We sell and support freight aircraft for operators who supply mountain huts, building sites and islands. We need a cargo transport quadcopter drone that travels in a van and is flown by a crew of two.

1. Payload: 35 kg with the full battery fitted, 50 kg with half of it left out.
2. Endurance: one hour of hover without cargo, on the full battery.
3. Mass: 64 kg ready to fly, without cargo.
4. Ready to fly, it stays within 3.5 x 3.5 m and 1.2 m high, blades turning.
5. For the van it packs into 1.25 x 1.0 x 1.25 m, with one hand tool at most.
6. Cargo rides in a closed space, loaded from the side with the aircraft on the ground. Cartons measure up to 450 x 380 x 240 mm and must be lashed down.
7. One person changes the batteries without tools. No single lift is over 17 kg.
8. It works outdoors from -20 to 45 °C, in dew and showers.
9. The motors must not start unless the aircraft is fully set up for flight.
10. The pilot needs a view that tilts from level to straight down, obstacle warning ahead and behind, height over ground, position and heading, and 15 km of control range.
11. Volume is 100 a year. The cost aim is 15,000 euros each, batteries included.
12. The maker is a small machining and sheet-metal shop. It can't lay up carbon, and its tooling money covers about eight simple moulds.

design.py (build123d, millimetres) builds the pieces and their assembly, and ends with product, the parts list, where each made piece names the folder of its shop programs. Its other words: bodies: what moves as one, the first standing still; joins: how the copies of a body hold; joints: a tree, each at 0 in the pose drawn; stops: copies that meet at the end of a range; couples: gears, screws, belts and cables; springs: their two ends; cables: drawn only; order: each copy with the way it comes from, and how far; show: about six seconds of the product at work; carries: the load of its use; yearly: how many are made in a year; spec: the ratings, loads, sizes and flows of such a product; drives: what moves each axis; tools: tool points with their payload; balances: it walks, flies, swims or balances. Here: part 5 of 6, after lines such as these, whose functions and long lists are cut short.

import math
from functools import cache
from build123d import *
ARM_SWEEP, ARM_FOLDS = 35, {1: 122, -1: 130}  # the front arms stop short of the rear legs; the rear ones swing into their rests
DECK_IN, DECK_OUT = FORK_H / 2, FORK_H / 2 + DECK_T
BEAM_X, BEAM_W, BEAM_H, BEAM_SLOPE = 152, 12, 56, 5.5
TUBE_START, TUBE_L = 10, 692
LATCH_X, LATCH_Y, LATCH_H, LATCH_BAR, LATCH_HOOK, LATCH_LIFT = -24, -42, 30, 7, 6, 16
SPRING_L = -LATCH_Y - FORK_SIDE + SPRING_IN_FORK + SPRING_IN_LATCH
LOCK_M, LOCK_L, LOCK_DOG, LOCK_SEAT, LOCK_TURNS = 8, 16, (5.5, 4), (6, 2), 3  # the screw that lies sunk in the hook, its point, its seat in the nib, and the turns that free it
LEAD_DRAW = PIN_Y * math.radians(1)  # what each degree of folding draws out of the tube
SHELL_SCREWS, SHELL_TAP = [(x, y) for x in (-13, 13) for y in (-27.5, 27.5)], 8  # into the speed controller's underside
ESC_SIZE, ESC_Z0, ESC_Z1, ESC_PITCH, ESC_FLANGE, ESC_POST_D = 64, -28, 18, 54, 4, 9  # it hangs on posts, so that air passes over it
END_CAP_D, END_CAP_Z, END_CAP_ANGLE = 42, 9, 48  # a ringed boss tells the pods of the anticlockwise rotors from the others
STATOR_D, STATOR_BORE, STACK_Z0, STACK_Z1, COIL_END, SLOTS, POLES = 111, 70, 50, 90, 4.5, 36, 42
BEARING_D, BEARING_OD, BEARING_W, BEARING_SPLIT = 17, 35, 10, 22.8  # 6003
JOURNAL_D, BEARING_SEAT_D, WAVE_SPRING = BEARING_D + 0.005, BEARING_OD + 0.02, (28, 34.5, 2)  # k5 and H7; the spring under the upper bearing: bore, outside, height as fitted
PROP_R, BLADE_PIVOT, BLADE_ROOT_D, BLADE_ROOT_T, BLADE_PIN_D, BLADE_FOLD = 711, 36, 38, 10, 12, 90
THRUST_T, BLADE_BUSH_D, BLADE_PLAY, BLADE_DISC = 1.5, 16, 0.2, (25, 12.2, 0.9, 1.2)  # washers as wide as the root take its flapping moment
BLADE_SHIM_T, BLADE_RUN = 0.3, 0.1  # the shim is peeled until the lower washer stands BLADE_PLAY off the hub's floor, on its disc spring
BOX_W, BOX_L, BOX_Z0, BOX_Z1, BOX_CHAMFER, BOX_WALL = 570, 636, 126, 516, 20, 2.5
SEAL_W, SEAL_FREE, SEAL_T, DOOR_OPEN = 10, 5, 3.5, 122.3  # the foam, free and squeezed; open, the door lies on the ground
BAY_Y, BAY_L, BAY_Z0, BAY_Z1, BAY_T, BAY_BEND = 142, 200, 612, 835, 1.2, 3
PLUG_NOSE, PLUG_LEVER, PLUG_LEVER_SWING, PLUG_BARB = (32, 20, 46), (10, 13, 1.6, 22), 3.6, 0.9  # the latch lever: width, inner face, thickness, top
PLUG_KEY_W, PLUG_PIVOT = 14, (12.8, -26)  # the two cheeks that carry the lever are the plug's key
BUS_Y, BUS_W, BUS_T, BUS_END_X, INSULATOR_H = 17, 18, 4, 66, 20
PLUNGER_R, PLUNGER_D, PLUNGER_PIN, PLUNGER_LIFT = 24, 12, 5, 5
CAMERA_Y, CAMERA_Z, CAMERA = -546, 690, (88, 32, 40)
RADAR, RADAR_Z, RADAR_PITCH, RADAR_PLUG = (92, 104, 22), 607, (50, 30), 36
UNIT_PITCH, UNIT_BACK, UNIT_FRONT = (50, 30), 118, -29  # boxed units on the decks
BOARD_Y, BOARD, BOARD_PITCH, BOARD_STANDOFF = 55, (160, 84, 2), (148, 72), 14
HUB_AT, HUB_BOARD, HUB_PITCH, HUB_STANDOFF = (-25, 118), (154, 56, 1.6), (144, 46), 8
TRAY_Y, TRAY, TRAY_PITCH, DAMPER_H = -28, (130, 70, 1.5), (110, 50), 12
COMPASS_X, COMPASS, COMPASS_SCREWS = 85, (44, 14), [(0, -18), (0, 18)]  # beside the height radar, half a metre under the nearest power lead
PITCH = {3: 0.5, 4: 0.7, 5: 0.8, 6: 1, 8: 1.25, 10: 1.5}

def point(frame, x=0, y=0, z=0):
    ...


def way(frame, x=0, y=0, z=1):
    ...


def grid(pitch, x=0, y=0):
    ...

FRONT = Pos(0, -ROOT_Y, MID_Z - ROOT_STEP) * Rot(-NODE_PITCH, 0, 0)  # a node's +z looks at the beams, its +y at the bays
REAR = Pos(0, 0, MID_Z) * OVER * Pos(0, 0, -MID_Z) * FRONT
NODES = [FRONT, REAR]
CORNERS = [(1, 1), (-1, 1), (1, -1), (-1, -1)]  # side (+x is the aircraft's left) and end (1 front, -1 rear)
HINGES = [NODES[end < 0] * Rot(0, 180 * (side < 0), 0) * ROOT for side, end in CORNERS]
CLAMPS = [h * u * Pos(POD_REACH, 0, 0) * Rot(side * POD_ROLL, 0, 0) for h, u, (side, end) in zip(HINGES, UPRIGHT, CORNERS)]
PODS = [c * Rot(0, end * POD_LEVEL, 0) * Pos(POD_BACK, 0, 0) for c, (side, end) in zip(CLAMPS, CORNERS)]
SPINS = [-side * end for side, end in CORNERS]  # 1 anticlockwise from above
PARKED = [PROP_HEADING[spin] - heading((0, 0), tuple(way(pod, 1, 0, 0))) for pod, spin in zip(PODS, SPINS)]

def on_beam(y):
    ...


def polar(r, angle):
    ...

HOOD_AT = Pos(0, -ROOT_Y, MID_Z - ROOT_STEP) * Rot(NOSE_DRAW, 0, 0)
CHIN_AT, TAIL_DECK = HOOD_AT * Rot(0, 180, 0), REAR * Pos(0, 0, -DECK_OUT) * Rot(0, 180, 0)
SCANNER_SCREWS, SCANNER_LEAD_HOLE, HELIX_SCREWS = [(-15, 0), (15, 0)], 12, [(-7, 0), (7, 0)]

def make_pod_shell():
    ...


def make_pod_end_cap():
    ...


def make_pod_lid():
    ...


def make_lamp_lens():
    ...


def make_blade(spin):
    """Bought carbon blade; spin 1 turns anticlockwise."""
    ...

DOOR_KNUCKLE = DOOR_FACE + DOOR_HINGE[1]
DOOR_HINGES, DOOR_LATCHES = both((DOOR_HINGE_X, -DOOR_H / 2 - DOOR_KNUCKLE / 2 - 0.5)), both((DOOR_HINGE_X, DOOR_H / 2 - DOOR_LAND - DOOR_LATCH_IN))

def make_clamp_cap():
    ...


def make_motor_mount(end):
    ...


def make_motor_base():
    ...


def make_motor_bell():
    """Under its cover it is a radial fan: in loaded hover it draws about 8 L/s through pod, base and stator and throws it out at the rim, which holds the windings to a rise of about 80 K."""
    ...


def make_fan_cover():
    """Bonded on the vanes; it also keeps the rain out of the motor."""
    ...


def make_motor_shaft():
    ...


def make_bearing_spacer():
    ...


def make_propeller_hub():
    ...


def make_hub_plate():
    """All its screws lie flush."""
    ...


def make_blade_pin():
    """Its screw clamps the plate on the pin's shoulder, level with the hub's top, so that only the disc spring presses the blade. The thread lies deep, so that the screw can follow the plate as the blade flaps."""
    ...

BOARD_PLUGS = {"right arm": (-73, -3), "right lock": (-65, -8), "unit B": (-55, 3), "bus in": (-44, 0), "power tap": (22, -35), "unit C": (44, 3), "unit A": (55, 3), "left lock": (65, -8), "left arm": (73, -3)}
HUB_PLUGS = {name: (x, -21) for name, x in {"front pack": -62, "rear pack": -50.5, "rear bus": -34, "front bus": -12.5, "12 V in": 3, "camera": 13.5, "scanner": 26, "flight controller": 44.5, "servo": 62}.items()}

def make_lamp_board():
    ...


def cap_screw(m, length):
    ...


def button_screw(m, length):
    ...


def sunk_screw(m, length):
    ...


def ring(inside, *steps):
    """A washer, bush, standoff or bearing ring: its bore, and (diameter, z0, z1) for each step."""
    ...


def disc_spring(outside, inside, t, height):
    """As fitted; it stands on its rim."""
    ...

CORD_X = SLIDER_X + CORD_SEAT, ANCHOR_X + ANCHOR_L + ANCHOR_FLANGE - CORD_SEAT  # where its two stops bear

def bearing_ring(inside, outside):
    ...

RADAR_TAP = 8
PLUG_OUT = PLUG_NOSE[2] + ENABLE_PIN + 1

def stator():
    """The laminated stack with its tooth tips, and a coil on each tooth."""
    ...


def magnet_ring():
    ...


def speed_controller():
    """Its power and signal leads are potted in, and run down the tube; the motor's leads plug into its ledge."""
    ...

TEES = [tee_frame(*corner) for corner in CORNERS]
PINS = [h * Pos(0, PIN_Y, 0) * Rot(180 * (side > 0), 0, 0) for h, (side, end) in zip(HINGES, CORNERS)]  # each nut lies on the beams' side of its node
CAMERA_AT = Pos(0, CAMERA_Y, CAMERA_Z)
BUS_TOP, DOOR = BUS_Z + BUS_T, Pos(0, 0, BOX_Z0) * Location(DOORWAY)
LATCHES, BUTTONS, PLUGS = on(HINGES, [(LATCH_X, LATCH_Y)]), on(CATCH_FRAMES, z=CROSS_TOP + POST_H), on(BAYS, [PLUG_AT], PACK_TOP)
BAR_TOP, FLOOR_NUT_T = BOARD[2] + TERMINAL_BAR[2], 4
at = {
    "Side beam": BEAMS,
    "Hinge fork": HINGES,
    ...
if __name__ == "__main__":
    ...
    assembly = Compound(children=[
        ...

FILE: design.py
        *[p * make_clamp_cap() for p in at["Clamp cap"]],  # Clamp cap
        *[p * cap_screw(5, 50) for p in at["Clamp screw, thread lock"]],  # Clamp screw, thread lock
        *[p * button_screw(4, 6) for p in at["Locating screw, thread lock"]],  # Locating screw, thread lock
        *[p * button_screw(4, 10) for p in at["Anchor screw, thread lock"]],  # Anchor screw, thread lock
        *[p * make_motor_mount(1) for p in at["Front motor mount"]],  # Front motor mount
        *[p * make_motor_mount(-1) for p in at["Rear motor mount"]],  # Rear motor mount

        *[p * speed_controller() for p in at["Speed controller"]],  # Speed controller
        *[p * button_screw(4, 20) for p in at["Controller screw, thread lock"]],  # Controller screw, thread lock
        *[p * make_motor_base() for p in at["Motor base"]],  # Motor base
        *[p * stator() for p in at["Motor stator"]],  # Motor stator
        *[p * button_screw(5, 18) for p in at["Motor screw, thread lock"]],  # Motor screw, thread lock
        *[p * bearing_ring(BEARING_SPLIT + 0.5, BEARING_OD) for p in at["Bearing outer ring"]],  # Bearing outer ring
        *[p * ring(WAVE_SPRING[0], (WAVE_SPRING[1], 0, WAVE_SPRING[2])) for p in at["Bearing wave spring"]],  # Bearing wave spring
        *[p * make_pod_shell() for p in at["Pod shell"]],  # Pod shell
        *[p * make_pod_end_cap() for p in at["Pod end cap"]],  # Pod end cap
        *[p * make_pod_lid() for p in at["Pod lid"]],  # Pod lid
        *[p * button_screw(3, 12) for p in at["Shell screw, nylon patch"]],  # Shell screw, nylon patch
        *[p * make_lamp_board() for p in at["Lamp board"]],  # Lamp board
        *[p * make_lamp_lens() for p in at["Front lamp lens"]],  # Front lamp lens
        *[p * make_lamp_lens() for p in at["Rear lamp lens"]],  # Rear lamp lens
        *[p * button_screw(3, 25) for p in at["Lamp screw"]],  # Lamp screw
        *[p * make_motor_shaft() for p in at["Motor shaft"]],  # Motor shaft
        *[p * make_motor_bell() for p in at["Motor bell"]],  # Motor bell
        *[p * make_fan_cover() for p in at["Fan cover"]],  # Fan cover
        *[p * magnet_ring() for p in at["Motor magnet ring"]],  # Motor magnet ring
        *[p * bearing_ring(BEARING_D, BEARING_SPLIT) for p in at["Bearing inner ring"]],  # Bearing inner ring
        *[p * make_bearing_spacer() for p in at["Bearing spacer"]],  # Bearing spacer
        *[p * ring(10.5, (20, 0, 2)) for p in at["Shaft washer"]],  # Shaft washer
        *[p * button_screw(10, 20) for p in at["Shaft screw, thread lock"]],  # Shaft screw, thread lock
        *[p * make_propeller_hub() for p in at["Propeller hub"]],  # Propeller hub
        *[p * make_hub_plate() for p in at["Hub plate"]],  # Hub plate
        *[p * sunk_screw(5, 40) for p in at["Hub screw, thread lock"]],  # Hub screw, thread lock
        *[p * make_blade_pin() for p in at["Blade pin"]],  # Blade pin
        *[p * ring(BLADE_PIN_D + BLADE_RUN, (BLADE_ROOT_D, 0, THRUST_T)) for p in at["Blade washer"]],  # Blade washer
        *[p * disc_spring(*BLADE_DISC) for p in at["Blade disc spring"]],  # Blade disc spring
        *[p * ring(BLADE_PIN_D + BLADE_RUN, (BLADE_ROOT_D, 0, BLADE_SHIM_T)) for p in at["Blade shim"]],  # Blade shim
        *[p * ring(BLADE_PIN_D + BLADE_RUN, (BLADE_BUSH_D, -BLADE_ROOT_T / 2, BLADE_ROOT_T / 2)) for p in at["Blade bush"]],  # Blade bush
        *[p * sunk_screw(6, 16) for p in at["Blade pin screw, thread lock"]],  # Blade pin screw, thread lock
        *[p * make_blade(-1) for p in at["Propeller blade CW"]],  # Propeller blade CW
        *[p * make_blade(1) for p in at["Propeller blade CCW"]],  # Propeller blade CCW
    ])


# ---------------------------------------------------------------- The product
AL6061, AL7075, AL5052, STAINLESS, NYLON = "aluminium 6061-T6", "aluminium 7075-T6", "aluminium 5052-H32", "stainless steel 303", "PA12"
ALLOY_STEEL = "alloy steel 42CrMo4"  # bar as sold, hardened and tempered to about 30 HRC
BLACK, BLACK_STEEL, BLACK_NYLON, BOX_BLACK, CARBON = "#1c1c1e anodised", "blackened steel", "#1f1f21 plastic", "#1d1d1d plastic", "#2b2c2e plastic"
GREY, GREY_ASA, BAY_GREY, WHITE = "#9a9eac paint", "#9a9eac plastic", "#3a3b39 paint", "#dcdde0 plastic"
PACK_NAME = "lithium-ion battery pack 18S, 68.4 V 46 Ah, with BMS protection, fuse, thermistor, CAN and enable pin"
MOTOR_NAME = "frameless brushless outrunner motor 111 x 40, 36 slots, 42 poles, 45 rpm/V, 10887 W, class H winding, 150 C magnets"
PLUG_NAME = "keyed, latching, touch-proof anti-spark battery plug, 2 power poles and 4 signal pins, 100 V, 250 A lasting, 600 A for 10 s"
SERVO_NAME = "metal-geared micro servo with potentiometer, 5 V, 0.3 N m"
DOOR_HINGE_NAME, DOOR_LATCH_NAME = "aluminium cranked hinge 40 x 58 with stainless pin", "quarter-turn wing latch with detents, 25 mm cam"
PLUNGER_NAME = "spring-loaded index plunger, 5 mm pin, with pull knob"


def made(folder, material, finish):
    return {"folder": folder, "material": material, "finish": finish}


def standard(name, finish=None):
    return {"bought": name, **({"finish": finish} if finish else {})}


def unit(name, material, finish, grams, threads=None):
    return {"bought": name, "material": material, "finish": finish, "grams": grams, **({"threads": threads} if threads else {})}


def holes(m, spots, z0, z1):
    return [{"male": False, "d": m, "pitch": PITCH[m], "from": [x, y, z0], "to": [x, y, z1]} for x, y in spots]


pieces = {
    "Side beam": made("side_beam", AL7075, BLACK),
    "Hinge fork": made("hinge_fork", AL7075, BLACK),
    "Inner deck": made("inner_deck", AL6061, BLACK),
    "Outer deck": made("outer_deck", AL6061, BLACK),
    "Beam bolt, thread lock": standard("ISO4762 M6x90", BLACK_STEEL),
    "Deck screw, thread lock": standard("ISO7380 M6x14", BLACK_STEEL),
    "Clinch nut": standard("CLINCH M4"),
    "Bulkhead": made("bulkhead", AL6061, BLACK),
    "Bulkhead screw, thread lock": standard("ISO7380 M6x12", BLACK_STEEL),
    "Access cover": made("access_cover", NYLON, BLACK_NYLON),
    "Access nut": standard("CLINCH M4"),
    "Access screw": standard("ISO7380 M4x8", BLACK_STEEL),
    "Blanking plug": unit("blind grommet for a 22 mm hole", "rubber EPDM", "black rubber", 2),
    "Side cover": made("side_cover", AL5052, BAY_GREY),
    "Side cover spacer": unit("round spacer 5.3 x 10 x 12", AL6061, BLACK, 1.8),
    "Side cover screw, thread lock": standard("ISO7380 M5x22", BLACK_STEEL),
    "Arm rest": made("arm_rest", "HDPE", BLACK_NYLON),
    "Rest screw, nylon patch": standard("ISO7380 M5x45", BLACK_STEEL),
    "Leg socket": made("leg_socket", AL6061, BLACK),
    "Leg socket screw, thread lock": standard("ISO4762 M6x22", BLACK_STEEL),
    "Leg bolt": standard("ISO7380 M5x45", BLACK_STEEL),
    "Leg nut": standard("ISO7040 M5", BLACK_STEEL),
    "Left skid": made("left_skid", AL6061, "#1c1c1e paint"),
    "Right skid": made("right_skid", AL6061, "#1c1c1e paint"),
    "Front crossbar": made("front_crossbar", AL6061, "#1c1c1e paint"),
    "Rear crossbar": made("rear_crossbar", AL6061, "#1c1c1e paint"),
    "Tee half A": made("tee_half_a", NYLON, BLACK_NYLON),
    "Tee half B": made("tee_half_b", NYLON, BLACK_NYLON),
    "Tee screw": standard("ISO7380 M4x35", BLACK_STEEL),
    "Tee nut": standard("ISO10511 M4", BLACK_STEEL),
    "Bearer": made("bearer", AL6061, BLACK),
    "Bearer saddle": made("bearer_saddle", AL6061, BLACK),
    "Bearer bolt": standard("ISO7380 M5x40", BLACK_STEEL),
    "Saddle washer": unit("saddle washer M5 for 25 mm tube", AL6061, BLACK, 2),
    "Bearer nut": standard("ISO7040 M5", BLACK_STEEL),
    "Cargo box": made("cargo_box", "HDPE", BOX_BLACK),
    "Box door": made("box_door", AL5052, "#1d1d1d paint"),
    "Door seal": unit("self-adhesive EPDM foam seal 10 x 5", "foam", "black rubber", 12),
    "Door hinge, fixed leaf": unit(DOOR_HINGE_NAME, AL5052, BLACK, 6),
    "Door hinge, moving leaf": unit(DOOR_HINGE_NAME, AL5052, BLACK, 7),
    "Door latch case": unit(DOOR_LATCH_NAME, "PA6-GF30", BLACK_NYLON, 7),
    "Door latch wing": unit(DOOR_LATCH_NAME, "zinc", BLACK_STEEL, 20),
    "Door rivet": standard("RIVET 4x2.5", BLACK_STEEL),
    "Box rivet": standard("RIVET 4x4", BLACK_STEEL),
    "Box floor nut": unit("M6 knurled flanged press nut for plastics", "stainless steel 304", "stainless steel", 8, holes(6, [(0, 0)], 1 - BOX_WALL, FLOOR_NUT_T)),
    "Box bolt, thread lock": standard("ISO7380 M6x16", BLACK_STEEL),
    "Lashing eye, thread lock": unit("eye nut M6, 750 N", "stainless steel 304", "stainless steel", 25, holes(6, [(0, 0)], 0, 11)),
    "Bay cradle": made("bay_cradle", AL5052, BAY_GREY),
    "Bay wall": made("bay_wall", AL5052, BLACK),
    "Bay rivet": standard("RIVET 3x2.4", BAY_GREY),
    "Bay screw, thread lock": standard("ISO7380 M5x12", BLACK_STEEL),
    "Bay guide": made("bay_guide", NYLON, BLACK_NYLON),
    "Bay pad": unit("self-adhesive EPDM foam strip 20 x 170 x 4", "foam", "black rubber", 2),
    "Cross member": made("cross_member", AL5052, BLACK),
    "Cross member screw, thread lock": standard("ISO7380 M5x12", BLACK_STEEL),
    "Bus insulator": unit("busbar insulator M6 x 20, 600 V", "bakelite", "#8c2a1e plastic", 14, holes(6, [(0, 0)], 0, 8.5) + holes(6, [(0, 0)], INSULATOR_H, INSULATOR_H - 8.5)),
    "Insulator screw, thread lock": standard("ISO7380 M6x10", BLACK_STEEL),
    "Bus bar": made("bus_bar", "copper", "tin"),
    "Bus screw, thread lock": standard("ISO4762 M6x16", BLACK_STEEL),
    "Trunk bolt": standard("ISO4762 M6x22", BLACK_STEEL),
    "Trunk nut": standard("ISO7040 M6", BLACK_STEEL),
    "Bus housing": made("bus_housing", NYLON, WHITE),
    "Housing insert": standard("INSERT M4x8"),
    "Housing screw": standard("ISO7380 M4x10", BLACK_STEEL),
    "Lead grommet": unit("cable grommet 18 x 22", "rubber EPDM", "black rubber", 3),
    "Catch post": made("catch_post", AL6061, BLACK),
    "Battery catch": made("battery_catch", NYLON, WHITE),
    "Catch plunger case": unit(PLUNGER_NAME, "stainless steel 304", BLACK_STEEL, 9),
    "Catch plunger pin": unit(PLUNGER_NAME, "stainless steel 304", BLACK_STEEL, 7),
    "Catch sensor": unit("sealed reed sensor 4 x 16, normally open, 30 V 0.2 A", "PBT-GF30", BLACK_NYLON, 1),
    "Catch magnet": standard("MAGNET 4x2"),
    "Catch thrust washer": unit("steel-backed PTFE thrust washer 10 x 20 x 1.5", "mild steel S235", "#55585e paint", 2.5),
    "Catch disc spring": unit("DIN 2093 C 20 disc spring washer 20 x 10.2 x 0.5, free height 1.15, 210 N as fitted", "stainless spring steel 301", "stainless steel", 1),
    "Catch washer": unit("DIN 9021 M6 wide washer", "stainless steel 304", BLACK_STEEL, 3),
    "Catch screw, thread lock": standard("ISO7380 M6x12", BLACK_STEEL),
    "Battery": unit(PACK_NAME, "ABS", WHITE, 14992),
    "Battery socket": unit(PACK_NAME, "brass C360", "brass", 4),
    "Battery plug": unit(PLUG_NAME, "PA6-GF30", BLACK_NYLON, 48),
    "Plug latch": unit(PLUG_NAME, "PA6-GF30", BLACK_NYLON, 2),
    "Plug contact": unit(PLUG_NAME, "brass C360", "brass", 12),
    "Contact tip": unit(PLUG_NAME, "PA6-GF30", BLACK_NYLON, 0.6),
    "Distribution board": made("distribution_board", "FR4", "black plastic"),
    "Board standoff": standard("STANDOFF M4x14"),
    "Board comb": made("board_comb", NYLON, BLACK_NYLON),
    "Board screw": standard("ISO4762 M4x35", BLACK_STEEL),
    "Terminal bar": made("terminal_bar", "copper", "tin"),
    "Ring lug": unit("crimp ring lug M6 for 16 mm2, with heat-shrink sleeve", "copper", "tin", 9),
    "Trunk lug": unit("crimp ring lug M6 for 35 mm2, with heat-shrink sleeve", "copper", "tin", 18),
    "Angle lug": unit("crimp angle lug M6 for 25 to 35 mm2, with heat-shrink sleeve", "copper", "tin", 18),
    "Lug washer": unit("DIN 6796 M6 conical spring washer, pressed flat", "spring steel", "zinc steel", 1.5),
    "Terminal screw": standard("ISO7380 M6x12", BLACK_STEEL),
    "Terminal nut": standard("CLINCH M6"),
    "Power module": unit("DC-DC power module, 50 to 100 V in, 12 V 10 A out, fused, with voltage sensing", AL6061, BLACK, 160, holes(3, grid(UNIT_PITCH), 0, 7)),
    "Flight power module": unit("DC-DC power module, 50 to 100 V in, 5.3 V 5 A out, fused, with voltage sensing", AL6061, BLACK, 90, holes(3, grid(UNIT_PITCH), 0, 7)),
    "RTK receiver": unit("dual-antenna RTK GNSS receiver, 12 V 2 W", AL6061, BLACK, 70, holes(3, grid(UNIT_PITCH), 0, 7)),
    "Height radar": unit("downward height radar 1.5 to 200 m, two looped CAN sockets, 12 V 2 W", AL6061, BLACK, 80, holes(3, grid(UNIT_PITCH), 0, 7)),
    "Compass": unit("sealed three-axis compass, CAN, 12 V 0.3 W", "PC", BLACK_NYLON, 20, holes(3, COMPASS_SCREWS, 0, 7)),
    "Compass screw, nylon patch": standard("ISO7380 M3x8", "stainless steel"),  # bought with the patch: a liquid lock would crack the compass's case
    "Altimeter mount": made("altimeter_mount", NYLON, BLACK_NYLON),
    "Altimeter screw": standard("ISO7380 M4x35", BLACK_STEEL),
    "Altimeter nut": standard("ISO10511 M4", BLACK_STEEL),
    "Leg cable tie": {**unit("cable tie 3.6 x 140", "PA6", BLACK_NYLON, 0.6), "flexible": True},
    "Crossbar cable tie": {**unit("cable tie 3.6 x 140", "PA6", BLACK_NYLON, 0.6), "flexible": True},
    "Trunk cable tie": {**unit("cable tie 3.6 x 140", "PA6", BLACK_NYLON, 0.6), "flexible": True},
    "Radio link": unit("control and video radio link 20 km, 12 V 10 W", AL6061, BLACK, 130, holes(3, grid(UNIT_PITCH), 0, 7)),
    "Radio antenna": unit("2.4 GHz dipole antenna 12 x 60, with coaxial lead", "PA6-GF30", BLACK_NYLON, 12, holes(4, [(0, 0)], 0, 8)),
    "Antenna screw, thread lock": standard("ISO7380 M4x8", BLACK_STEEL),
    "Unit screw, thread lock": standard("ISO7380 M3x8", BLACK_STEEL),
    "Hub board": made("hub_board", "FR4", "green plastic"),
    "Hub standoff": standard("STANDOFF M3x8"),
    "Hub board screw": standard("ISO7380 M3x6", BLACK_STEEL),
    "Hub comb": made("hub_comb", NYLON, BLACK_NYLON),
    "Hub comb screw": standard("ISO4762 M3x30", BLACK_STEEL),
    "Damper": unit("rubber vibration damper 12 x 12, M3 both ends", "rubber EPDM", "black rubber", 3, holes(3, [(0, 0)], 0, 5) + holes(3, [(0, 0)], DAMPER_H, DAMPER_H - 5)),
    "Avionics tray": made("avionics_tray", AL6061, BLACK),
    "Flight controller": unit("flight controller with triple IMU, barometer, two CAN ports and two power inputs, latching JST GH sockets, 5 V 3 W", AL6061, BLACK, 90, holes(3, grid(UNIT_PITCH), 0, 7)),
    "Tray screw, thread lock": standard("ISO7380 M3x6", BLACK_STEEL),
    "Tray comb": made("tray_comb", NYLON, BLACK_NYLON),
    "Tray comb screw, thread lock": standard("ISO7380 M3x8", BLACK_STEEL),
    "Sensor bracket": made("sensor_bracket", NYLON, "#55585e plastic"),
    "Radar bracket": made("radar_bracket", AL5052, BLACK),
    "Bracket nut": standard("CLINCH M4"),
    "Bracket screw": standard("ISO7380 M4x10", BLACK_STEEL),
    "Obstacle radar": unit("obstacle radar 1.5 to 50 m, CAN, 12 V 3 W", "PC", BLACK_NYLON, 150, holes(4, grid(RADAR_PITCH), 0, RADAR_TAP)),
    "Radar screw": standard("ISO7380 M4x10", BLACK_STEEL),
    "Camera": unit("FPV camera with two LED lamps, 12 V 4 W", "PC", "#26282a plastic", 70, [{"male": False, "d": 4, "pitch": PITCH[4], "from": [-CAMERA[0] / 2, 0, 0], "to": [8 - CAMERA[0] / 2, 0, 0]}]),
    "Camera pivot": unit("shoulder screw 8 x 6.5, M4, with locking patch", "stainless steel 304", "stainless steel", 5, [{"male": True, "d": 4, "pitch": PITCH[4], "from": [0, 0, 0], "to": [0, 0, -6]}]),
    "Tilt servo case": unit(SERVO_NAME, "ABS", BLACK_NYLON, 13),
    "Tilt servo output": unit(SERVO_NAME, "stainless steel 304", "stainless steel", 2),
    "Servo screw": standard("TAPPING 2.2x6.5"),
    "Nose hood": made("nose_hood", "ASA", GREY_ASA),
    "Chin cover": made("chin_cover", "ASA", GREY_ASA),
    "Tail cover": made("tail_cover", "ASA", GREY_ASA),
    "Cover screw": standard("ISO7380 M4x10", BLACK_STEEL),
    "Hood insert": standard("INSERT M5x10"),
    "Nose screw": standard("ISO4762 M5x80", BLACK_STEEL),
    "Radome": made("radome", NYLON, GREY),
    "Scanning radar": unit("360 degree scanning radar, CAN, 12 V 6 W", "PC", BLACK_NYLON, 140, holes(3, SCANNER_SCREWS, 0, 7)),
    "Antenna cap": made("antenna_cap", NYLON, GREY),
    "RTK antenna": unit("helical multi-band GNSS antenna", "PC", BLACK_NYLON, 22, holes(3, HELIX_SCREWS, 0, 7)),
    "Sensor screw": standard("ISO7380 M3x8", BLACK_STEEL),
    "Radome screw": standard("TAPPING 2.9x9.5"),
    "Hinge pin": made("hinge_pin", ALLOY_STEEL, "nickel"),
    "Hinge sleeve": unit("hardened inner ring IR 12 x 16 x 12", "bearing steel 100Cr6", "stainless steel", 8),
    "Hinge shim": unit("DIN 988 shim washer 12 x 18, 0.3 to 0.7 thick to suit", "spring steel", BLACK_STEEL, 0.6),
    "Hinge disc spring": unit("DIN 2093 A 25 disc spring washer 25 x 12.2 x 1.5, free height 2.05, 2900 N as fitted", "spring steel", BLACK_STEEL, 4),
    "Hinge washer": unit("hardened thick washer 8.4 x 25 x 4", "steel C45", BLACK_STEEL, 14),
    "Hinge nut": standard("ISO7040 M8", BLACK_STEEL),
    "Hinge cap": unit("push-on nut cap for M8 with a 25 mm washer", "LDPE", BLACK_NYLON, 2),
    "Latch": made("latch", AL7075, BLACK),
    "Lock screw": unit("ISO 4028 M8 x 16 hexagon socket set screw with dog point and nylon locking patch", "alloy steel 42CrMo4", BLACK_STEEL, 4.2,
                       [{"male": True, "d": LOCK_M, "pitch": PITCH[LOCK_M], "from": [0, 0, 0], "to": [0, 0, LOCK_DOG[1] - LOCK_L]}]),
    "Latch magnet": standard("MAGNET 4x2"),
    "Latch sensor": unit("sealed reed sensor 4 x 16, normally closed, 30 V 0.2 A", "PBT-GF30", BLACK_NYLON, 1),
    "Arm sensor": unit("sealed reed sensor 4 x 16, normally open, 30 V 0.2 A", "PBT-GF30", BLACK_NYLON, 1),
    "Arm magnet": standard("MAGNET 4x2"),
    "Lead bush": made("lead_bush", NYLON, BLACK_NYLON),
    "Lead clamp": made("lead_clamp", NYLON, BLACK_NYLON),
    "Lead clamp screw, thread lock": standard("ISO7380 M3x8", BLACK_STEEL),
    "Lead slider": made("lead_slider", NYLON, BLACK_NYLON),
    "Slider tie": {**unit("cable tie 3.6 x 140", "PA6", BLACK_NYLON, 0.6), "flexible": True},
    "Lead cord": unit("braided shock cord 4 mm with crimped end stops, 390 free, 20 N as fitted, 26 N drawn out", "rubber EPDM", "black rubber", 8),
    "Cord anchor": made("cord_anchor", NYLON, BLACK_NYLON),
    "Latch pin": standard("ISO2338 6x60"),
    "Latch spring": made("latch_spring", "stainless steel 304", "stainless steel"),
    "Front arm socket": made("front_arm_socket", AL7075, BLACK),
    "Rear arm socket": made("rear_arm_socket", AL7075, BLACK),
    "Arm collar": made("arm_collar", "ASA", BLACK_NYLON),
    "Hinge bush": unit("flanged bronze bush 12 x 14 x 15.5", "phosphor bronze", "bronze", 7),
    "Arm tube": unit("twill carbon fibre tube 42 x 38, cut to 692 and cross-drilled", "carbon fibre", CARBON, 270),
    "Tube screw, thread lock": standard("ISO7380 M5x8", BLACK_STEEL),
    "Clamp saddle": made("clamp_saddle", AL6061, BLACK),
    "Clamp cap": made("clamp_cap", AL7075, BLACK),
    "Clamp screw, thread lock": standard("ISO4762 M5x50", BLACK_STEEL),
    "Locating screw, thread lock": standard("ISO7380 M4x6", BLACK_STEEL),
    "Anchor screw, thread lock": standard("ISO7380 M4x10", BLACK_STEEL),
    "Front motor mount": made("front_motor_mount", AL6061, BLACK),
    "Rear motor mount": made("rear_motor_mount", AL6061, BLACK),
    "Speed controller": unit("potted FOC speed controller, 18S 83 V, 160 A, CAN, with 12 V lamp output", AL6061, BLACK, 380, holes(3, SHELL_SCREWS, ESC_Z0, ESC_Z0 + SHELL_TAP)),
    "Controller screw, thread lock": standard("ISO7380 M4x20", BLACK_STEEL),
    "Motor base": made("motor_base", AL6061, BLACK),
    "Motor stator": unit(MOTOR_NAME, "copper", "copper", 1220),
    "Motor screw, thread lock": standard("ISO7380 M5x18", BLACK_STEEL),
    "Bearing outer ring": standard("BEARING 6003"),
    "Bearing wave spring": unit("bearing preload wave spring washer 28 x 34.5, free height 3.3, 110 N as fitted", "stainless spring steel 301", "stainless steel", 1),
    "Pod shell": made("pod_shell", "ASA", BLACK_NYLON),
    "Pod end cap": made("pod_end_cap", NYLON, BLACK_NYLON),
    "Pod lid": made("pod_lid", NYLON, BLACK_NYLON),
    "Shell screw, nylon patch": standard("ISO7380 M3x12", BLACK_STEEL),
    "Lamp board": made("lamp_board", "FR4", "white plastic"),
    "Front lamp lens": made("lamp_lens", "PC", "#3a1c1c plastic"),
    "Rear lamp lens": made("lamp_lens", "PC", "#2f6b35 plastic"),
    "Lamp screw": standard("ISO7380 M3x25", BLACK_STEEL),
    "Motor shaft": made("motor_shaft", ALLOY_STEEL, "nickel"),
    "Motor bell": made("motor_bell", AL6061, BLACK),
    "Fan cover": made("fan_cover", AL6061, BLACK),
    "Motor magnet ring": unit(MOTOR_NAME, "mild steel S235", "#2a272b paint", 585),
    "Bearing inner ring": standard("BEARING 6003"),
    "Bearing spacer": made("bearing_spacer", STAINLESS, "stainless steel"),
    "Shaft washer": standard("ISO7089 M10"),
    "Shaft screw, thread lock": standard("ISO7380 M10x20", BLACK_STEEL),
    "Propeller hub": made("propeller_hub", AL7075, BLACK),
    "Hub plate": made("hub_plate", AL7075, BLACK),
    "Hub screw, thread lock": standard("ISO10642 M5x40", BLACK_STEEL),
    "Blade pin": made("blade_pin", ALLOY_STEEL, "nickel"),
    "Blade washer": unit("steel-backed PTFE thrust washer 12 x 38 x 1.5", "mild steel S235", "#55585e paint", 11),
    "Blade disc spring": unit("DIN 2093 B 25 disc spring washer 25 x 12.2 x 0.9, free height 1.6, 710 N as fitted", "spring steel", BLACK_STEEL, 2.6),
    "Blade shim": unit("laminated shim washer 12 x 38 x 0.6, peeled in steps of 0.05 to suit", "stainless steel 304", "stainless steel", 2.4),
    "Blade bush": unit("bronze bush 12 x 16 x 10", "phosphor bronze", "bronze", 7.5),
    "Blade pin screw, thread lock": standard("ISO10642 M6x16", BLACK_STEEL),
    "Propeller blade CW": unit("carbon fibre folding propeller blade 56 x 20 inch, clockwise", "carbon fibre", CARBON, 260),
    "Propeller blade CCW": unit("carbon fibre folding propeller blade 56 x 20 inch, anticlockwise", "carbon fibre", CARBON, 260),
}


def named(name, *numbers):
    return [f"{name}-{n}" for n in numbers or range(1, len(at[name]) + 1)]


def share(name, k, of=4):
    """The copies of a piece that belong to the k-th of several like units."""
    each = len(at[name]) // of
    return named(name)[k * each:(k + 1) * each]


def place(copy):
    name, _, number = copy.rpartition("-")
    return at[name][int(number) - 1]


def put(copies, toward=(0, 0, 1), travel=40, frame=None, **more):
    """Steps for copies that come in from a side of their own (or of frame); those from one side share a step."""
    sides = {}
    for copy in [copies] if isinstance(copies, str) else copies:
        sides.setdefault(tuple(round(v, 5) for v in way(frame or place(copy), *toward)), []).append(copy)
    return [{"put": group, "from": list(side), "travel": travel, **more} for side, group in sides.items()]


def start(*copies):
    return [{"put": list(copies)}]


def group(name, *steps):
    return [{"group": name, "steps": [step for some in steps for step in some]}]


DOWN, AHEAD, BACK, LEFT, RIGHT = (0, 0, -1), (0, -1, 0), (0, 1, 0), (1, 0, 0), (-1, 0, 0)
ARM_NAMES = ["front left", "front right", "rear left", "rear right"]
MOUNTS, LENSES = named("Front motor mount") + named("Rear motor mount"), named("Front lamp lens") + named("Rear lamp lens")
SOCKETS = named("Front arm socket") + named("Rear arm socket")
END_CAPS = [share("Pod end cap", k // 2, 2) * (spin > 0) for k, spin in enumerate(SPINS)]
BLADE_COPIES = [share("Propeller blade CCW" if spin > 0 else "Propeller blade CW", k // 2, 2) for k, spin in enumerate(SPINS)]
ON_ARM = ["Arm collar", "Hinge bush", "Arm magnet", "Lead bush", "Lead cord", "Cord anchor", "Anchor screw, thread lock", "Arm tube", "Tube screw, thread lock", "Clamp saddle", "Clamp cap", "Clamp screw, thread lock", "Locating screw, thread lock", "Speed controller", "Controller screw, thread lock", "Motor base", "Motor stator",
          "Motor screw, thread lock", "Bearing outer ring", "Bearing wave spring", "Pod shell", "Pod lid", "Shell screw, nylon patch", "Lamp board", "Lamp screw"]
ON_ROTOR = ["Motor shaft", "Motor bell", "Fan cover", "Motor magnet ring", "Bearing inner ring", "Bearing spacer", "Shaft washer", "Shaft screw, thread lock", "Propeller hub", "Hub plate", "Hub screw, thread lock", "Blade pin", "Blade washer",
            "Blade disc spring", "Blade shim", "Blade pin screw, thread lock"]
UP = [way(h) for h in HINGES]

bodies = {"frame": named("Side beam"), "camera": ["Camera-1", "Camera pivot-1", "Tilt servo output-1"]}
joints = [{"name": "camera tilt", "type": "hinge", "on": "frame", "moves": "camera", "at": point(CAMERA_AT), "axis": LEFT, "range": [0, 95]}]  # in hover the nose stands 5 degrees high
drives = [{"joint": "camera tilt", "by": ["Tilt servo case-1", "Tilt servo output-1"], "rated": 0.1, "peak": 0.3, "speed": 300}]
joins = [["Tilt servo output-1", "Camera-1", "press"]]  # the spline is a push fit
stops, springs, couples, unlocked = [], [], [], {}

for n, side in enumerate(("right", "left"), 1):
    catch, plunger, button, case, pin = f"{side} catch", f"{side} plunger", *[f"{name}-{n}" for name in ("Battery catch", "Catch plunger case", "Catch plunger pin")]
    bodies[catch], bodies[plunger] = [button, case, f"Catch magnet-{n}"], [pin]
    joints += [{"name": catch, "type": "hinge", "on": "frame", "moves": catch, "at": point(place(button)), "axis": [0, 0, 1], "range": [0, 90], "after": {plunger: PLUNGER_LIFT}, "holds_by": [pin, "Bus housing-1"]},
               {"name": plunger, "type": "slide", "on": catch, "moves": plunger, "at": point(place(pin)), "axis": [0, 0, 1], "range": [0, PLUNGER_LIFT]}]
    stops += [{"joint": catch, "at": angle, "between": [button, "Bus housing-1"]} for angle in (0, 90)] + [{"joint": plunger, "at": lift, "between": [pin, case]} for lift in (0, PLUNGER_LIFT)]
    joins += [[case, button, "glue"], [f"Catch magnet-{n}", button, "glue"], [f"Catch sensor-{n}", "Bus housing-1", "glue"]]
    unlocked |= {plunger: PLUNGER_LIFT, catch: 90}

for k, end in enumerate(("front", "rear")):
    pack, plug, lever, contacts, sockets = f"{end} battery", f"{end} plug", f"{end} plug latch", share("Plug contact", k, 2), share("Battery socket", k, 2)
    latch = f"Plug latch-{k + 1}"
    bodies[pack] = [f"Battery-{k + 1}", *sockets]
    bodies[plug], bodies[lever] = [f"Battery plug-{k + 1}", *contacts, *share("Contact tip", k, 2)], [latch]
    joints.append({"name": pack, "type": "slide", "on": "frame", "moves": pack, "at": point(at["Battery"][k]), "axis": [0, 0, 1], "range": [0, BAY_Z1 - BAY_Z0 + 10], "comes_out": True, "holds_by": "hand",  # in flight the catches hold it
                   "after": {**unlocked, lever: PLUG_LEVER_SWING, plug: PLUG_OUT}})
    joints.append({"name": plug, "type": "slide", "on": pack, "moves": plug, "at": point(PLUGS[k]), "axis": [0, 0, 1], "range": [0, PLUG_OUT], "comes_out": True, "after": {lever: PLUG_LEVER_SWING},
                   "holds_by": [contacts[0], sockets[0]]})  # with the latch pressed, the contacts' friction still holds it
    joints.append({"name": lever, "type": "hinge", "on": plug, "moves": lever, "at": point(PLUGS[k], 0, *PLUG_PIVOT), "axis": way(PLUGS[k], 1, 0, 0), "range": [0, PLUG_LEVER_SWING]})
    stops += [{"joint": lever, "at": angle, "between": [latch, f"Battery plug-{k + 1}"]} for angle in (0, PLUG_LEVER_SWING)]
    joins += [[contact, f"Battery plug-{k + 1}", "press"] for contact in contacts] + [[socket, f"Battery-{k + 1}", "press"] for socket in sockets]
    joins += [[tip, contact, "press"] for tip, contact in zip(share("Contact tip", k, 2), contacts)]
    joins += [[copy, f"Bay cradle-{k + 1}", "glue"] for copy in share("Bay guide", k, 2) + share("Bay pad", k, 2)]
    joins += [[bar, f"Distribution board-{k + 1}", "solder"] for bar in share("Terminal bar", k, 2)]

WINGS = {"front door latch": "Door latch wing-1", "rear door latch": "Door latch wing-2"}
bodies["door"] = [copy for name in ("Box door", "Door seal", "Door hinge, moving leaf", "Door latch case", "Door rivet") for copy in named(name)]
joints.append({"name": "door", "type": "hinge", "on": "frame", "moves": "door", "at": point(DOOR, 0, DOOR_HINGES[0][1], DOOR_KNUCKLE / 2), "axis": way(DOOR, 1, 0, 0), "range": [0, DOOR_OPEN],
               "after": dict.fromkeys(WINGS, 90), "holds_by": ["Door latch wing-1", "Cargo box-1"]})
joins.append(["Door seal-1", "Box door-1", "glue"])
for (name, wing), case in zip(WINGS.items(), named("Door latch case")):
    bodies[name] = [wing]
    joints.append({"name": name, "type": "hinge", "on": "door", "moves": name, "at": point(place(wing)), "axis": way(DOOR), "range": [0, 90], "holds_by": [case, wing]})
    stops += [{"joint": name, "at": angle, "between": [wing, case]} for angle in (0, 90)]

for k, arm in enumerate(ARM_NAMES):
    n, hinge, spin, fold, undone = k + 1, HINGES[k], SPINS[k], ARM_FOLDS[CORNERS[k][1]], {f"{arm} lock": LOCK_TURNS * 360}
    bodies[f"{arm} arm"] = [copy for name in ON_ARM for copy in share(name, k)] + [SOCKETS[k], MOUNTS[k], LENSES[k], *END_CAPS[k]]
    bodies[f"{arm} rotor"] = [copy for name in ON_ROTOR for copy in share(name, k)]
    bodies[f"{arm} latch"], bodies[f"{arm} lock"] = [f"Latch-{n}", f"Latch magnet-{n}"], [f"Lock screw-{n}"]
    # to fold an arm, its hub is turned across it and both blades are laid back along the tube
    stowed = {f"{arm} rotor": round(spin * ((90 - PARKED[k] + 180) % 360 - 180), 1), f"{arm} blade 1": BLADE_FOLD, f"{arm} blade 2": -BLADE_FOLD, **undone, f"{arm} latch": LATCH_LIFT}
    joints += [{"name": f"{arm} fold", "type": "hinge", "on": "frame", "moves": f"{arm} arm", "at": point(PINS[k]), "axis": UP[k], "range": [0, fold], "after": stowed,
                "holds_by": [f"Lock screw-{n}", SOCKETS[k]]},  # the latch's screw holds it open; folded, the hinge's disc springs hold it by friction
               {"name": f"{arm} latch", "type": "hinge", "on": "frame", "moves": f"{arm} latch", "at": point(LATCHES[k]), "axis": -UP[k], "range": [0, LATCH_LIFT], "after": undone},
               {"name": f"{arm} lock", "type": "screw", "on": f"{arm} latch", "moves": f"{arm} lock", "at": point(at["Lock screw"][k]), "axis": way(hinge, 1, 0, 0), "pitch": PITCH[LOCK_M],
                "range": [0, LOCK_L / PITCH[LOCK_M] * 360], "comes_out": True},
               {"name": f"{arm} rotor", "type": "hinge", "on": f"{arm} arm", "moves": f"{arm} rotor", "at": point(PODS[k], z=STACK_Z0), "axis": way(PODS[k]) * spin}]
    drives.append({"joint": f"{arm} rotor", "by": [f"Motor stator-{n}", f"Motor magnet ring-{n}"], "rated": 18.5, "peak": 33, "speed": 2650 * 6})  # 24 kPa of lasting shear in the air gap; hover asks 11 N m empty and 16 with 35 kg
    stops += [*({"joint": f"{arm} fold", "at": angle, "between": [SOCKETS[k], f"Hinge fork-{n}"]} for angle in (0, fold)), {"joint": f"{arm} latch", "at": LATCH_LIFT, "between": [f"Latch-{n}", f"Hinge fork-{n}"]},
              {"joint": f"{arm} lock", "at": 0, "between": [f"Lock screw-{n}", SOCKETS[k]]}]
    springs.append({"copy": f"Latch spring-{n}", "from": ["frame", point(at["Latch spring"][k])], "to": [f"{arm} latch", point(at["Latch spring"][k], z=SPRING_L)]})
    slider = f"{arm} lead slider"
    bodies[slider] = [f"Lead slider-{n}", f"Slider tie-{n}"]
    joints.append({"name": slider, "type": "slide", "on": f"{arm} arm", "moves": slider, "at": point(at["Lead slider"][k]), "axis": way(hinge, -1, 0, 0), "range": [0, LEAD_DRAW * fold]})
    couples.append({"follows": slider, "drive": f"{arm} fold", "ratio": LEAD_DRAW, "cable": True})
    springs.append({"copy": f"Lead cord-{n}", "from": [slider, point(hinge, CORD_X[0])], "to": [f"{arm} arm", point(hinge, CORD_X[1])]})
    for b, (blade, bush, washer) in enumerate(zip(BLADE_COPIES[k], share("Blade bush", k), share("Blade washer", k))):
        name = f"{arm} blade {b + 1}"
        bodies[name] = [blade, bush]
        joints.append({"name": name, "type": "hinge", "on": f"{arm} rotor", "moves": name, "at": point(place(blade)), "axis": way(PODS[k]), "range": [-BLADE_FOLD, BLADE_FOLD], "holds_by": [washer, blade]})
        joins.append([bush, blade, "glue"])
    joins += [[copy, SOCKETS[k], "press" if name == "Hinge bush" else "glue"] for name in ("Hinge bush", "Arm tube", "Arm magnet", "Lead bush", "Arm collar") for copy in share(name, k)]
    for name, host, how in [("Hinge cap", "Hinge washer", "press"), ("Latch pin", "Hinge fork", "press"), ("Motor stator", "Motor base", "glue"),
                            ("Latch magnet", "Latch", "glue"), ("Latch sensor", "Hinge fork", "glue"), ("Arm sensor", "Hinge fork", "glue"),
                            ("Slider tie", "Lead slider", "tie"), ("Bearing inner ring", "Motor shaft", "press"), ("Fan cover", "Motor bell", "glue"),
                            ("Motor bell", "Motor shaft", "press"), ("Motor magnet ring", "Motor bell", "glue"), ("Blade pin", "Propeller hub", "press")]:
        joins += [[copy, f"{host}-{n}", how] for copy in share(name, k)]
    joins += [[share("Bearing outer ring", k)[0], f"Motor base-{n}", "glue"]] + [[cap, f"Pod shell-{n}", "glue"] for cap in END_CAPS[k]]

PRESSED_IN = {  # inserts are set hot; a grommet's inner lip, which holds it, isn't drawn
    "Outer deck-1": share("Bracket nut", 0, 2) + named("Lead grommet", 1, 2), "Inner deck-1": share("Access nut", 0, 2) + named("Lead grommet", 3, 4),
    "Outer deck-2": named("Clinch nut") + named("Lead grommet", 7, 8), "Inner deck-2": share("Bracket nut", 1, 2) + share("Access nut", 1, 2) + named("Lead grommet", 9, 10),
    "Bulkhead-1": named("Lead grommet", 5, 6), "Bulkhead-2": named("Blanking plug", 1, 2), "Bulkhead-3": named("Lead grommet", 11, 12), "Bulkhead-4": named("Blanking plug", 3, 4),
    "Bus housing-1": named("Housing insert") + named("Lead grommet", 13, 14), "Cross member-1": named("Lead grommet", 15, 16), "Cargo box-1": named("Box floor nut"), "Nose hood-1": named("Hood insert"),
    **{bar: share("Terminal nut", k) for k, bar in enumerate(named("Terminal bar"))}}
for host, copies in [*PRESSED_IN.items(), ("Inner deck-1", named("Hub standoff")), *[(f"Outer deck-{k + 1}", share("Board standoff", k, 2)) for k in (0, 1)]]:
    joins += [[copy, host, "press"] for copy in copies]
joins += [[tie, "Right skid-1", "tie"] for tie in named("Leg cable tie")] + [["Crossbar cable tie-1", "Rear crossbar-1", "tie"]] + [[tie, "Side beam-1", "tie"] for tie in named("Trunk cable tie")]


# ---- Order of assembly
TRAY_SCREWS = named("Tray screw, thread lock")


def node_steps(k):
    node, n = NODES[k], k + 1
    units = [["Power module-1", "Radio link-1"], ["RTK receiver-1", "Flight power module-1"]][k]
    whip = put(f"Radio antenna-{n}") + put(f"Antenna screw, thread lock-{n}")
    deck_screws = [(named("Deck screw, thread lock")[:4], named("Deck screw, thread lock")[4:10]), (named("Deck screw, thread lock")[10:16], named("Deck screw, thread lock")[16:])][k]
    bars = [step for bar in share("Terminal bar", k, 2) for step in group(bar.lower(), start(bar), put(PRESSED_IN[bar])) + put(f"@{bar.lower()}", frame=node)]
    board = group(f"distribution {n}", start(f"Distribution board-{n}"), bars, put(share("Ring lug", k, 2) + share("Angle lug", k, 5)), put(share("Lug washer", k, 3)), put(share("Terminal screw", k, 2)))
    forks = [step for j in (2 * k, 2 * k + 1) for step in group(f"fork {j + 1}", start(f"Hinge fork-{j + 1}"), put(share("Latch sensor", j)), put(share("Arm sensor", j)))
             + put(f"@fork {j + 1}", travel=80, frame=node)]
    webs = [step for web in share("Bulkhead", k, 2) for step in group(web.lower(), start(web), put(PRESSED_IN[web])) + put(f"@{web.lower()}", travel=80, frame=node)]
    on_deck = [put(named("Hub standoff"), DOWN) + put(named("Damper")) + put(TRAY_SCREWS[:4]), whip][k]
    top = group(f"inner deck {n}", start(f"Inner deck-{n}"), put(PRESSED_IN[f"Inner deck-{n}"]), on_deck)
    return group(f"node {n}", start(f"Outer deck-{n}"), put(PRESSED_IN[f"Outer deck-{n}"]), put(share("Board standoff", k, 2), DOWN), put(units), put(named("Unit screw, thread lock")[8 * k:8 * n]), whip * (k == 0),
                 board, put(f"@distribution {n}", frame=node), put(f"Board comb-{n}"), put(share("Board screw", k, 2), travel=50), forks, put(deck_screws[0]),
                 webs, put(share("Bulkhead screw, thread lock", 2 * k)),
                 top, put(f"@inner deck {n}", frame=node), put(deck_screws[1] + share("Bulkhead screw, thread lock", 2 * k + 1)))

def arm_steps(k):
    n, pod, mine = k + 1, PODS[k], lambda name: share(name, k)
    (low_out, top_out), (low_in, top_in) = mine("Bearing outer ring"), mine("Bearing inner ring")
    bell = group(f"bell {n}", start(f"Motor shaft-{n}"), put(mine("Motor bell")), put(mine("Fan cover")), put(mine("Motor magnet ring"), DOWN, 70))
    slider = group(f"slider {n}", start(f"Lead slider-{n}"), [{"put": mine("Slider tie"), "in_place": "tied"}])
    motor = group(f"motor {n}", start(f"Motor base-{n}"), put([low_out, low_in], DOWN), put(mine("Bearing spacer")), put(mine("Bearing wave spring")), put([top_out, top_in]), put(mine("Motor stator"), travel=60),
                  bell, put(f"@bell {n}", travel=70, frame=pod), put(mine("Shaft washer")), put(mine("Shaft screw, thread lock")))
    return group(f"arm {n}", start(SOCKETS[k]), put(mine("Hinge bush")), put(mine("Arm magnet"), DOWN), put(mine("Lead bush"), RIGHT), put(mine("Arm tube"), LEFT, 100), put(mine("Tube screw, thread lock")), put(mine("Arm collar"), travel=TUBE_L),
                 # the controller's leads are laid in the anchor, wound round the cord and tied to the slider; all go down the tube, and the controller hangs on them until its mount is on
                 slider, put(f"@slider {n}", LEFT, TUBE_L, HINGES[k]), put(mine("Cord anchor"), LEFT), [{"put": mine("Lead cord"), "in_place": "threaded"}],
                 put(mine("Clamp saddle"), BACK), put(MOUNTS[k], frame=CLAMPS[k]), put(mine("Clamp cap"), AHEAD), put(mine("Locating screw, thread lock") + mine("Anchor screw, thread lock")), put(mine("Clamp screw, thread lock"), travel=70),
                 put(mine("Speed controller"), LEFT, 120), put(mine("Controller screw, thread lock"), travel=70),
                 motor, put(f"@motor {n}", frame=pod), put(mine("Motor screw, thread lock")),
                 put(mine("Pod shell"), DOWN, 100), put(mine("Shell screw, nylon patch")), put(END_CAPS[k], (*polar(1, END_CAP_ANGLE), 0)), put(mine("Pod lid"), travel=90),
                 put(mine("Lamp board"), travel=80), put(LENSES[k], travel=80), put(mine("Lamp screw"), travel=80))


def hang_arm(k):
    """The arm is held beside its fork, and its lugs and plug go through the open bore. The slit conduit and the clamp are then closed round the leads; with the arm folded, they come out again the same way."""
    n, mine = k + 1, lambda name: share(name, k)
    clamp = group(f"lead clamp {n}", start(mine("Lead clamp")[0]), put(mine("Lead clamp")[1], BACK)) + put(f"@lead clamp {n}", LEFT, 60, HINGES[k]) + put(mine("Lead clamp screw, thread lock"))
    return (clamp + put(f"@arm {n}", LEFT, 60, HINGES[k]) + put(mine("Hinge pin"), travel=100) + put(mine("Hinge sleeve")) + put(mine("Hinge shim")) + [step for disc in mine("Hinge disc spring") for step in put(disc, DOWN)]
            + put(mine("Hinge washer")) + put(mine("Hinge nut")) + put(mine("Hinge cap"), travel=30) + put(mine("Latch spring")) + group(f"latch {n}", start(f"Latch-{n}"), put(mine("Latch magnet"), DOWN))
            + put(f"@latch {n}", AHEAD, frame=HINGES[k]) + put(mine("Latch pin"), travel=90) + put(mine("Lock screw")))


def propeller_steps(k):
    n, mine = k + 1, lambda name: share(name, k)
    blades = [step for blade, bush in zip(BLADE_COPIES[k], mine("Blade bush")) for step in group(blade.lower(), start(blade), put(bush)) + put(f"@{blade.lower()}", frame=PODS[k])]
    return (group(f"propeller {n}", start(f"Propeller hub-{n}"), put(mine("Blade pin"), DOWN), put(mine("Blade disc spring")), put(mine("Blade washer")[:2]), blades, put(mine("Blade washer")[2:]), put(mine("Blade shim")),
                  put(mine("Hub plate")), put(mine("Blade pin screw, thread lock"))) + put(f"@propeller {n}", frame=PODS[k]) + put(mine("Hub screw, thread lock"), travel=50))


def bay_steps(k):
    n = k + 1
    return (group(f"bay {n}", start(f"Bay cradle-{n}"), put(share("Bay wall", k, 2), AHEAD), put(share("Bay rivet", k, 2), travel=10), put(share("Bay guide", k, 2)), put(share("Bay pad", k, 2)))
            + put(f"@bay {n}", DOWN, 260, Pos()) + put(share("Bay screw, thread lock", k, 2), travel=25))


def through_doorway(copies):
    return [{"put": [copy], "path": [[0, 0, 150], [0, -0.4 * point(place(copy)).Y, 0], [-600, 0, 0]]} for copy in copies]


order = [
    *node_steps(0), *node_steps(1), *start("@node 1"), *put(named("Side beam"), frame=FRONT, travel=80), *put(named("Leg socket", 1, 2)), *put(named("Beam bolt, thread lock")[:6], travel=100), *put(named("Leg socket screw, thread lock", 1, 2), travel=60),
    *put("@node 2", DOWN, 80, REAR), *put(named("Beam bolt, thread lock")[6:], travel=100), *put(named("Leg socket", 3, 4)), *put(named("Leg socket screw, thread lock")[2:], travel=60),
    *put("Cross member-1", travel=90), *put(named("Cross member screw, thread lock"), travel=25), *put(PRESSED_IN["Cross member-1"]), *put(named("Bus insulator")), *put(named("Insulator screw, thread lock")), *put(named("Catch post")), *put(named("Catch screw, thread lock", 1, 2)),
    *[step for k in (0, 1) for step in group(f"bus {k + 1}", start(f"Bus bar-{k + 1}"), put([f"Trunk lug-{k + 1}", f"Angle lug-{9 + k}"]), put(f"Lug washer-{17 + k}"), put(f"Trunk bolt-{k + 1}"), put(f"Trunk nut-{k + 1}")) + put(f"@bus {k + 1}", frame=Pos())],
    *put(named("Angle lug")[4:8]), *put(named("Lug washer")[12:16]), *put(named("Bus screw, thread lock")),
    *group("housing", start("Bus housing-1"), put(PRESSED_IN["Bus housing-1"]), [{"put": [copy], "path": [[0, 0, -20], [0, -0.4 * point(place(copy)).Y, 0], [0, 0, -100]]} for copy in named("Catch sensor")]), *put("@housing", travel=120, frame=Pos()), *put(named("Housing screw")),
    *bay_steps(0), *bay_steps(1),
    *put(["Left skid-1", "Right skid-1"], DOWN, 60, FRONT), *put(named("Leg bolt"), travel=50), *put(named("Leg nut"), travel=15),
    *group("altimeter", start("Altimeter mount-1"), put("Height radar-1"), put(named("Unit screw, thread lock")[16:]), put("Compass-1"), put(named("Compass screw, nylon patch"))),
    *group("rear crossbar", start("Rear crossbar-1"), put("@altimeter", LEFT, 350, Pos()), put("Altimeter screw-1"), put("Altimeter nut-1")), *put("@rear crossbar", frame=TEES[2]),
    *put("Front crossbar-1"), *put(named("Tee half A")), *put(named("Tee half B"), DOWN), *put(named("Tee screw")), *put(named("Tee nut")),
    *group("tray", start("Avionics tray-1"), put("Flight controller-1"), put(TRAY_SCREWS[4:8])), *put("@tray", frame=FRONT), *put(TRAY_SCREWS[8:]), *put("Tray comb-1"), *put(named("Tray comb screw, thread lock")),
    *put("Hub board-1"), *put(named("Hub board screw")), *put("Hub comb-1"), *put(named("Hub comb screw")),
    *group("nose sensors", start("Sensor bracket-1"), put("Camera-1", AHEAD, 60), put("Camera pivot-1"), put(["Tilt servo case-1", "Tilt servo output-1"]), put(named("Servo screw")),
           put("Obstacle radar-1"), put(share("Radar screw", 0, 2))), *put("@nose sensors", AHEAD, 80, FRONT), *put(share("Bracket screw", 0, 2)),
    *group("tail radar", start("Radar bracket-1"), put("Obstacle radar-2"), put(share("Radar screw", 1, 2))), *put("@tail radar", frame=REAR), *put(share("Bracket screw", 1, 2)),
    *[step for k in range(4) for step in arm_steps(k) + hang_arm(k)],
    # the harness is laid and landed here; its lugs, which are crimped to it, stand earlier in this list
    {"put": named("Trunk cable tie"), "in_place": "tied"},
    *put(named("Side cover spacer")), *put(named("Side cover")), *put(named("Side cover screw, thread lock")), *put(named("Arm rest")), *put(named("Rest screw, nylon patch"), travel=50),
    {"put": named("Leg cable tie") + named("Crossbar cable tie"), "in_place": "tied"},
    *[step for cover in named("Access cover") for step in [{"put": [cover], "path": [way(place(cover)) * 3, way(place(cover), 0, -8, 0), way(place(cover)) * 80]}]], *put(named("Access screw")),
    *group("hood", start("Nose hood-1"), put(named("Hood insert"), travel=15), put("Scanning radar-1"), put(named("Sensor screw", 1, 2)), put("Radome-1", travel=80), put(named("Radome screw", 1, 2, 3))),
    *put("@hood", travel=220, frame=HOOD_AT), {"put": ["Chin cover-1"], "path": [way(CHIN_AT) * 50, [0, -12, -70], [0, -250, -60]]}, *put(named("Nose screw"), travel=150),
    *group("tail", start("Tail cover-1"), put(named("RTK antenna")), put(named("Sensor screw")[2:]), put(named("Antenna cap"), travel=70), put(named("Radome screw")[3:])),
    *put("@tail", DOWN, 140, REAR), *put(named("Cover screw"), travel=70),
    *[step for k in range(4) for step in propeller_steps(k)],
    *put(named("Bearer saddle"), BACK), *put(named("Bearer")), *put(named("Bearer bolt"), travel=60), *put(named("Saddle washer")), *put(named("Bearer nut")),
    *group("box", start("Cargo box-1"), through_doorway(named("Box floor nut"))), {"put": ["@box"], "path": [[0, 0, 20], [750, 0, 0]]}, *put(named("Box bolt, thread lock")), *through_doorway(named("Lashing eye, thread lock")),
    *group("door", start("Box door-1"), put("Door seal-1", DOWN), *[put(share("Door latch case", k, 2) + share("Door latch wing", k, 2), DOWN) + put(share("Door hinge, moving leaf", k, 2) + share("Door hinge, fixed leaf", k, 2))
                                                                    for k in (0, 1)], put(named("Door rivet"), travel=10)),
    {"put": ["@door"], "path": [[0, 0, -10], [-80, 0, 0]]}, *put(named("Box rivet"), travel=10),
    *[step for k, n in enumerate((1, 2)) for step in put([f"Battery-{n}", *share("Battery socket", k, 2)], travel=300)
      + put([f"Battery plug-{n}", f"Plug latch-{n}", *share("Plug contact", k, 2), *share("Contact tip", k, 2)], travel=PLUG_OUT + 5)],
    *[step for n in (1, 2) for step in group(f"catch {n}", start(f"Battery catch-{n}"), put(f"Catch magnet-{n}", DOWN)) + put(f"@catch {n}", frame=Pos())
      + put([f"Catch plunger case-{n}", f"Catch plunger pin-{n}"])],
    *put(named("Catch thrust washer")), *put(named("Catch disc spring")), *put(named("Catch washer")), *put(named("Catch screw, thread lock", 3, 4)),
]


# ---- Electrics
# 68.4 V (78.3 V full), 210 A in loaded hover, at most 580 A, as each speed controller is set to 145 A: each pack (own fuse, protection and thermistor; its sockets stay dead until the plug's enable pin mates), anti-spark plug,
#   twin lead of 2 x 25 mm2 (all wire is thin-walled), bus bars, a trunk pair of 35 mm2, each lead in a braided sleeve against chafing, to the terminal bars of each distribution board, a pair of 16 mm2 to each 160 A speed controller,
#   three phase leads of 16 mm2 to its motor. The controllers find the rotors' places from the windings and brake them electrically; each feeds its lamp with 12 V, 40 mA.
# 5.3 V, 5 A: fused tap of the rear distribution board, flight power module, first input of the flight controller. Nothing else hangs on it.
# 12 V, 8 A: fused tap of the front distribution board, power module, hub board. There, each behind a fuse of its own: the camera; the scanning radar; the front bus (radio, front radar);
#   the rear bus (RTK receiver, rear radar, height radar, compass); a 5 V 1 A converter for the flight controller's second input; a 5 V 2 A converter for the tilt servo. No 12 V crosses an arm's hinge.
# Signals: one CAN pair from the flight controller to the four speed controllers, another to the sensors, the radio and both packs (charge, current, cell voltages, temperature); the servo's pulse;
#   a loop through each node's four reed sensors in series, which must be closed before the motors start: an arm's sensor is closed only while its socket lies home on the fork, and its latch's only while
#   the hook is down. The two battery catches' sensors, in series, have a pair of wires of their own in the rear pack's data lead. The radio and the RTK receiver have a coaxial lead to each of their two antennas. Every plug latches, and a comb grips each signal lead within 25 mm of its board or the flight controller.
# Stop: the motor-cut switch on the hand controller, through radio and flight controller to the speed controllers; pulling the plugs isolates everything.
RED, DARK, AMBER = "#4a1f22 rubber", "black rubber", "#b9791c rubber"
PLUG_H = 5  # of the signal plugs on the boards


def cable(d, finish, *runs):
    """A lead along straight runs (body, frame, corner, corner, ...), each corner bent to a little over three diameters."""
    corners = [(body, point(frame, *corner)) for body, frame, *spots in runs for corner in spots]
    ways = [(b - a).normalized() for (_, a), (_, b) in zip(corners, corners[1:])]
    through = [[corners[0][0], corners[0][1], ways[0]]]
    for (body, corner), come, go in zip(corners[1:], ways, ways[1:]):
        reach = 3.05 * d * math.tan(math.radians(come.get_angle(go)) / 2)
        bend = [[body, corner - come * reach, come], [body, corner + go * reach, go]] if reach > 0.5 else [[body, corner, go]]
        through += [spot for spot in bend if (spot[1] - through[-1][1]).dot(spot[2]) > 0.5]
    return {"d": d, "finish": finish, "through": through + [[corners[-1][0], corners[-1][1], ways[-1]]]}


def loop_over(start, end, rows):
    """Points of a lead that rises from start and comes down on end; a row is the way along, the height and the slope."""
    along = Vector(end.X - start.X, end.Y - start.Y).normalized()
    return [(Vector(start.X, start.Y, z) + along * s, along * polar(1, slope)[0] + Vector(0, 0, polar(1, slope)[1])) for s, z, slope in rows]


def over_beam(x, y, d, up=1):
    return x, y, on_beam(y).Z + up * (BEAM_H / 2 + d / 2 + 0.8)


def beside_beam(side, y, d, z=0):
    """On a beam's outer face, under its cover."""
    return side * (BEAM_X + BEAM_W / 2 + d / 2 + 1.5), y, on_beam(y).Z + z


def from_plug(spot, origin, z, rise):
    return [(origin[0] + spot[0], origin[1] + spot[1], height) for height in (z + PLUG_H, rise)]


BOARD_TOP = BOARD_STANDOFF - DECK_OUT + BOARD[2]
board_plug = lambda name, rise=22: from_plug(BOARD_PLUGS[name], (0, BOARD_Y), BOARD_TOP, rise)
hub_plug = lambda name, rise=66: from_plug(HUB_PLUGS[name], HUB_AT, DECK_IN + HUB_STANDOFF + HUB_BOARD[2], rise)
WORLD = Pos()
cables = []
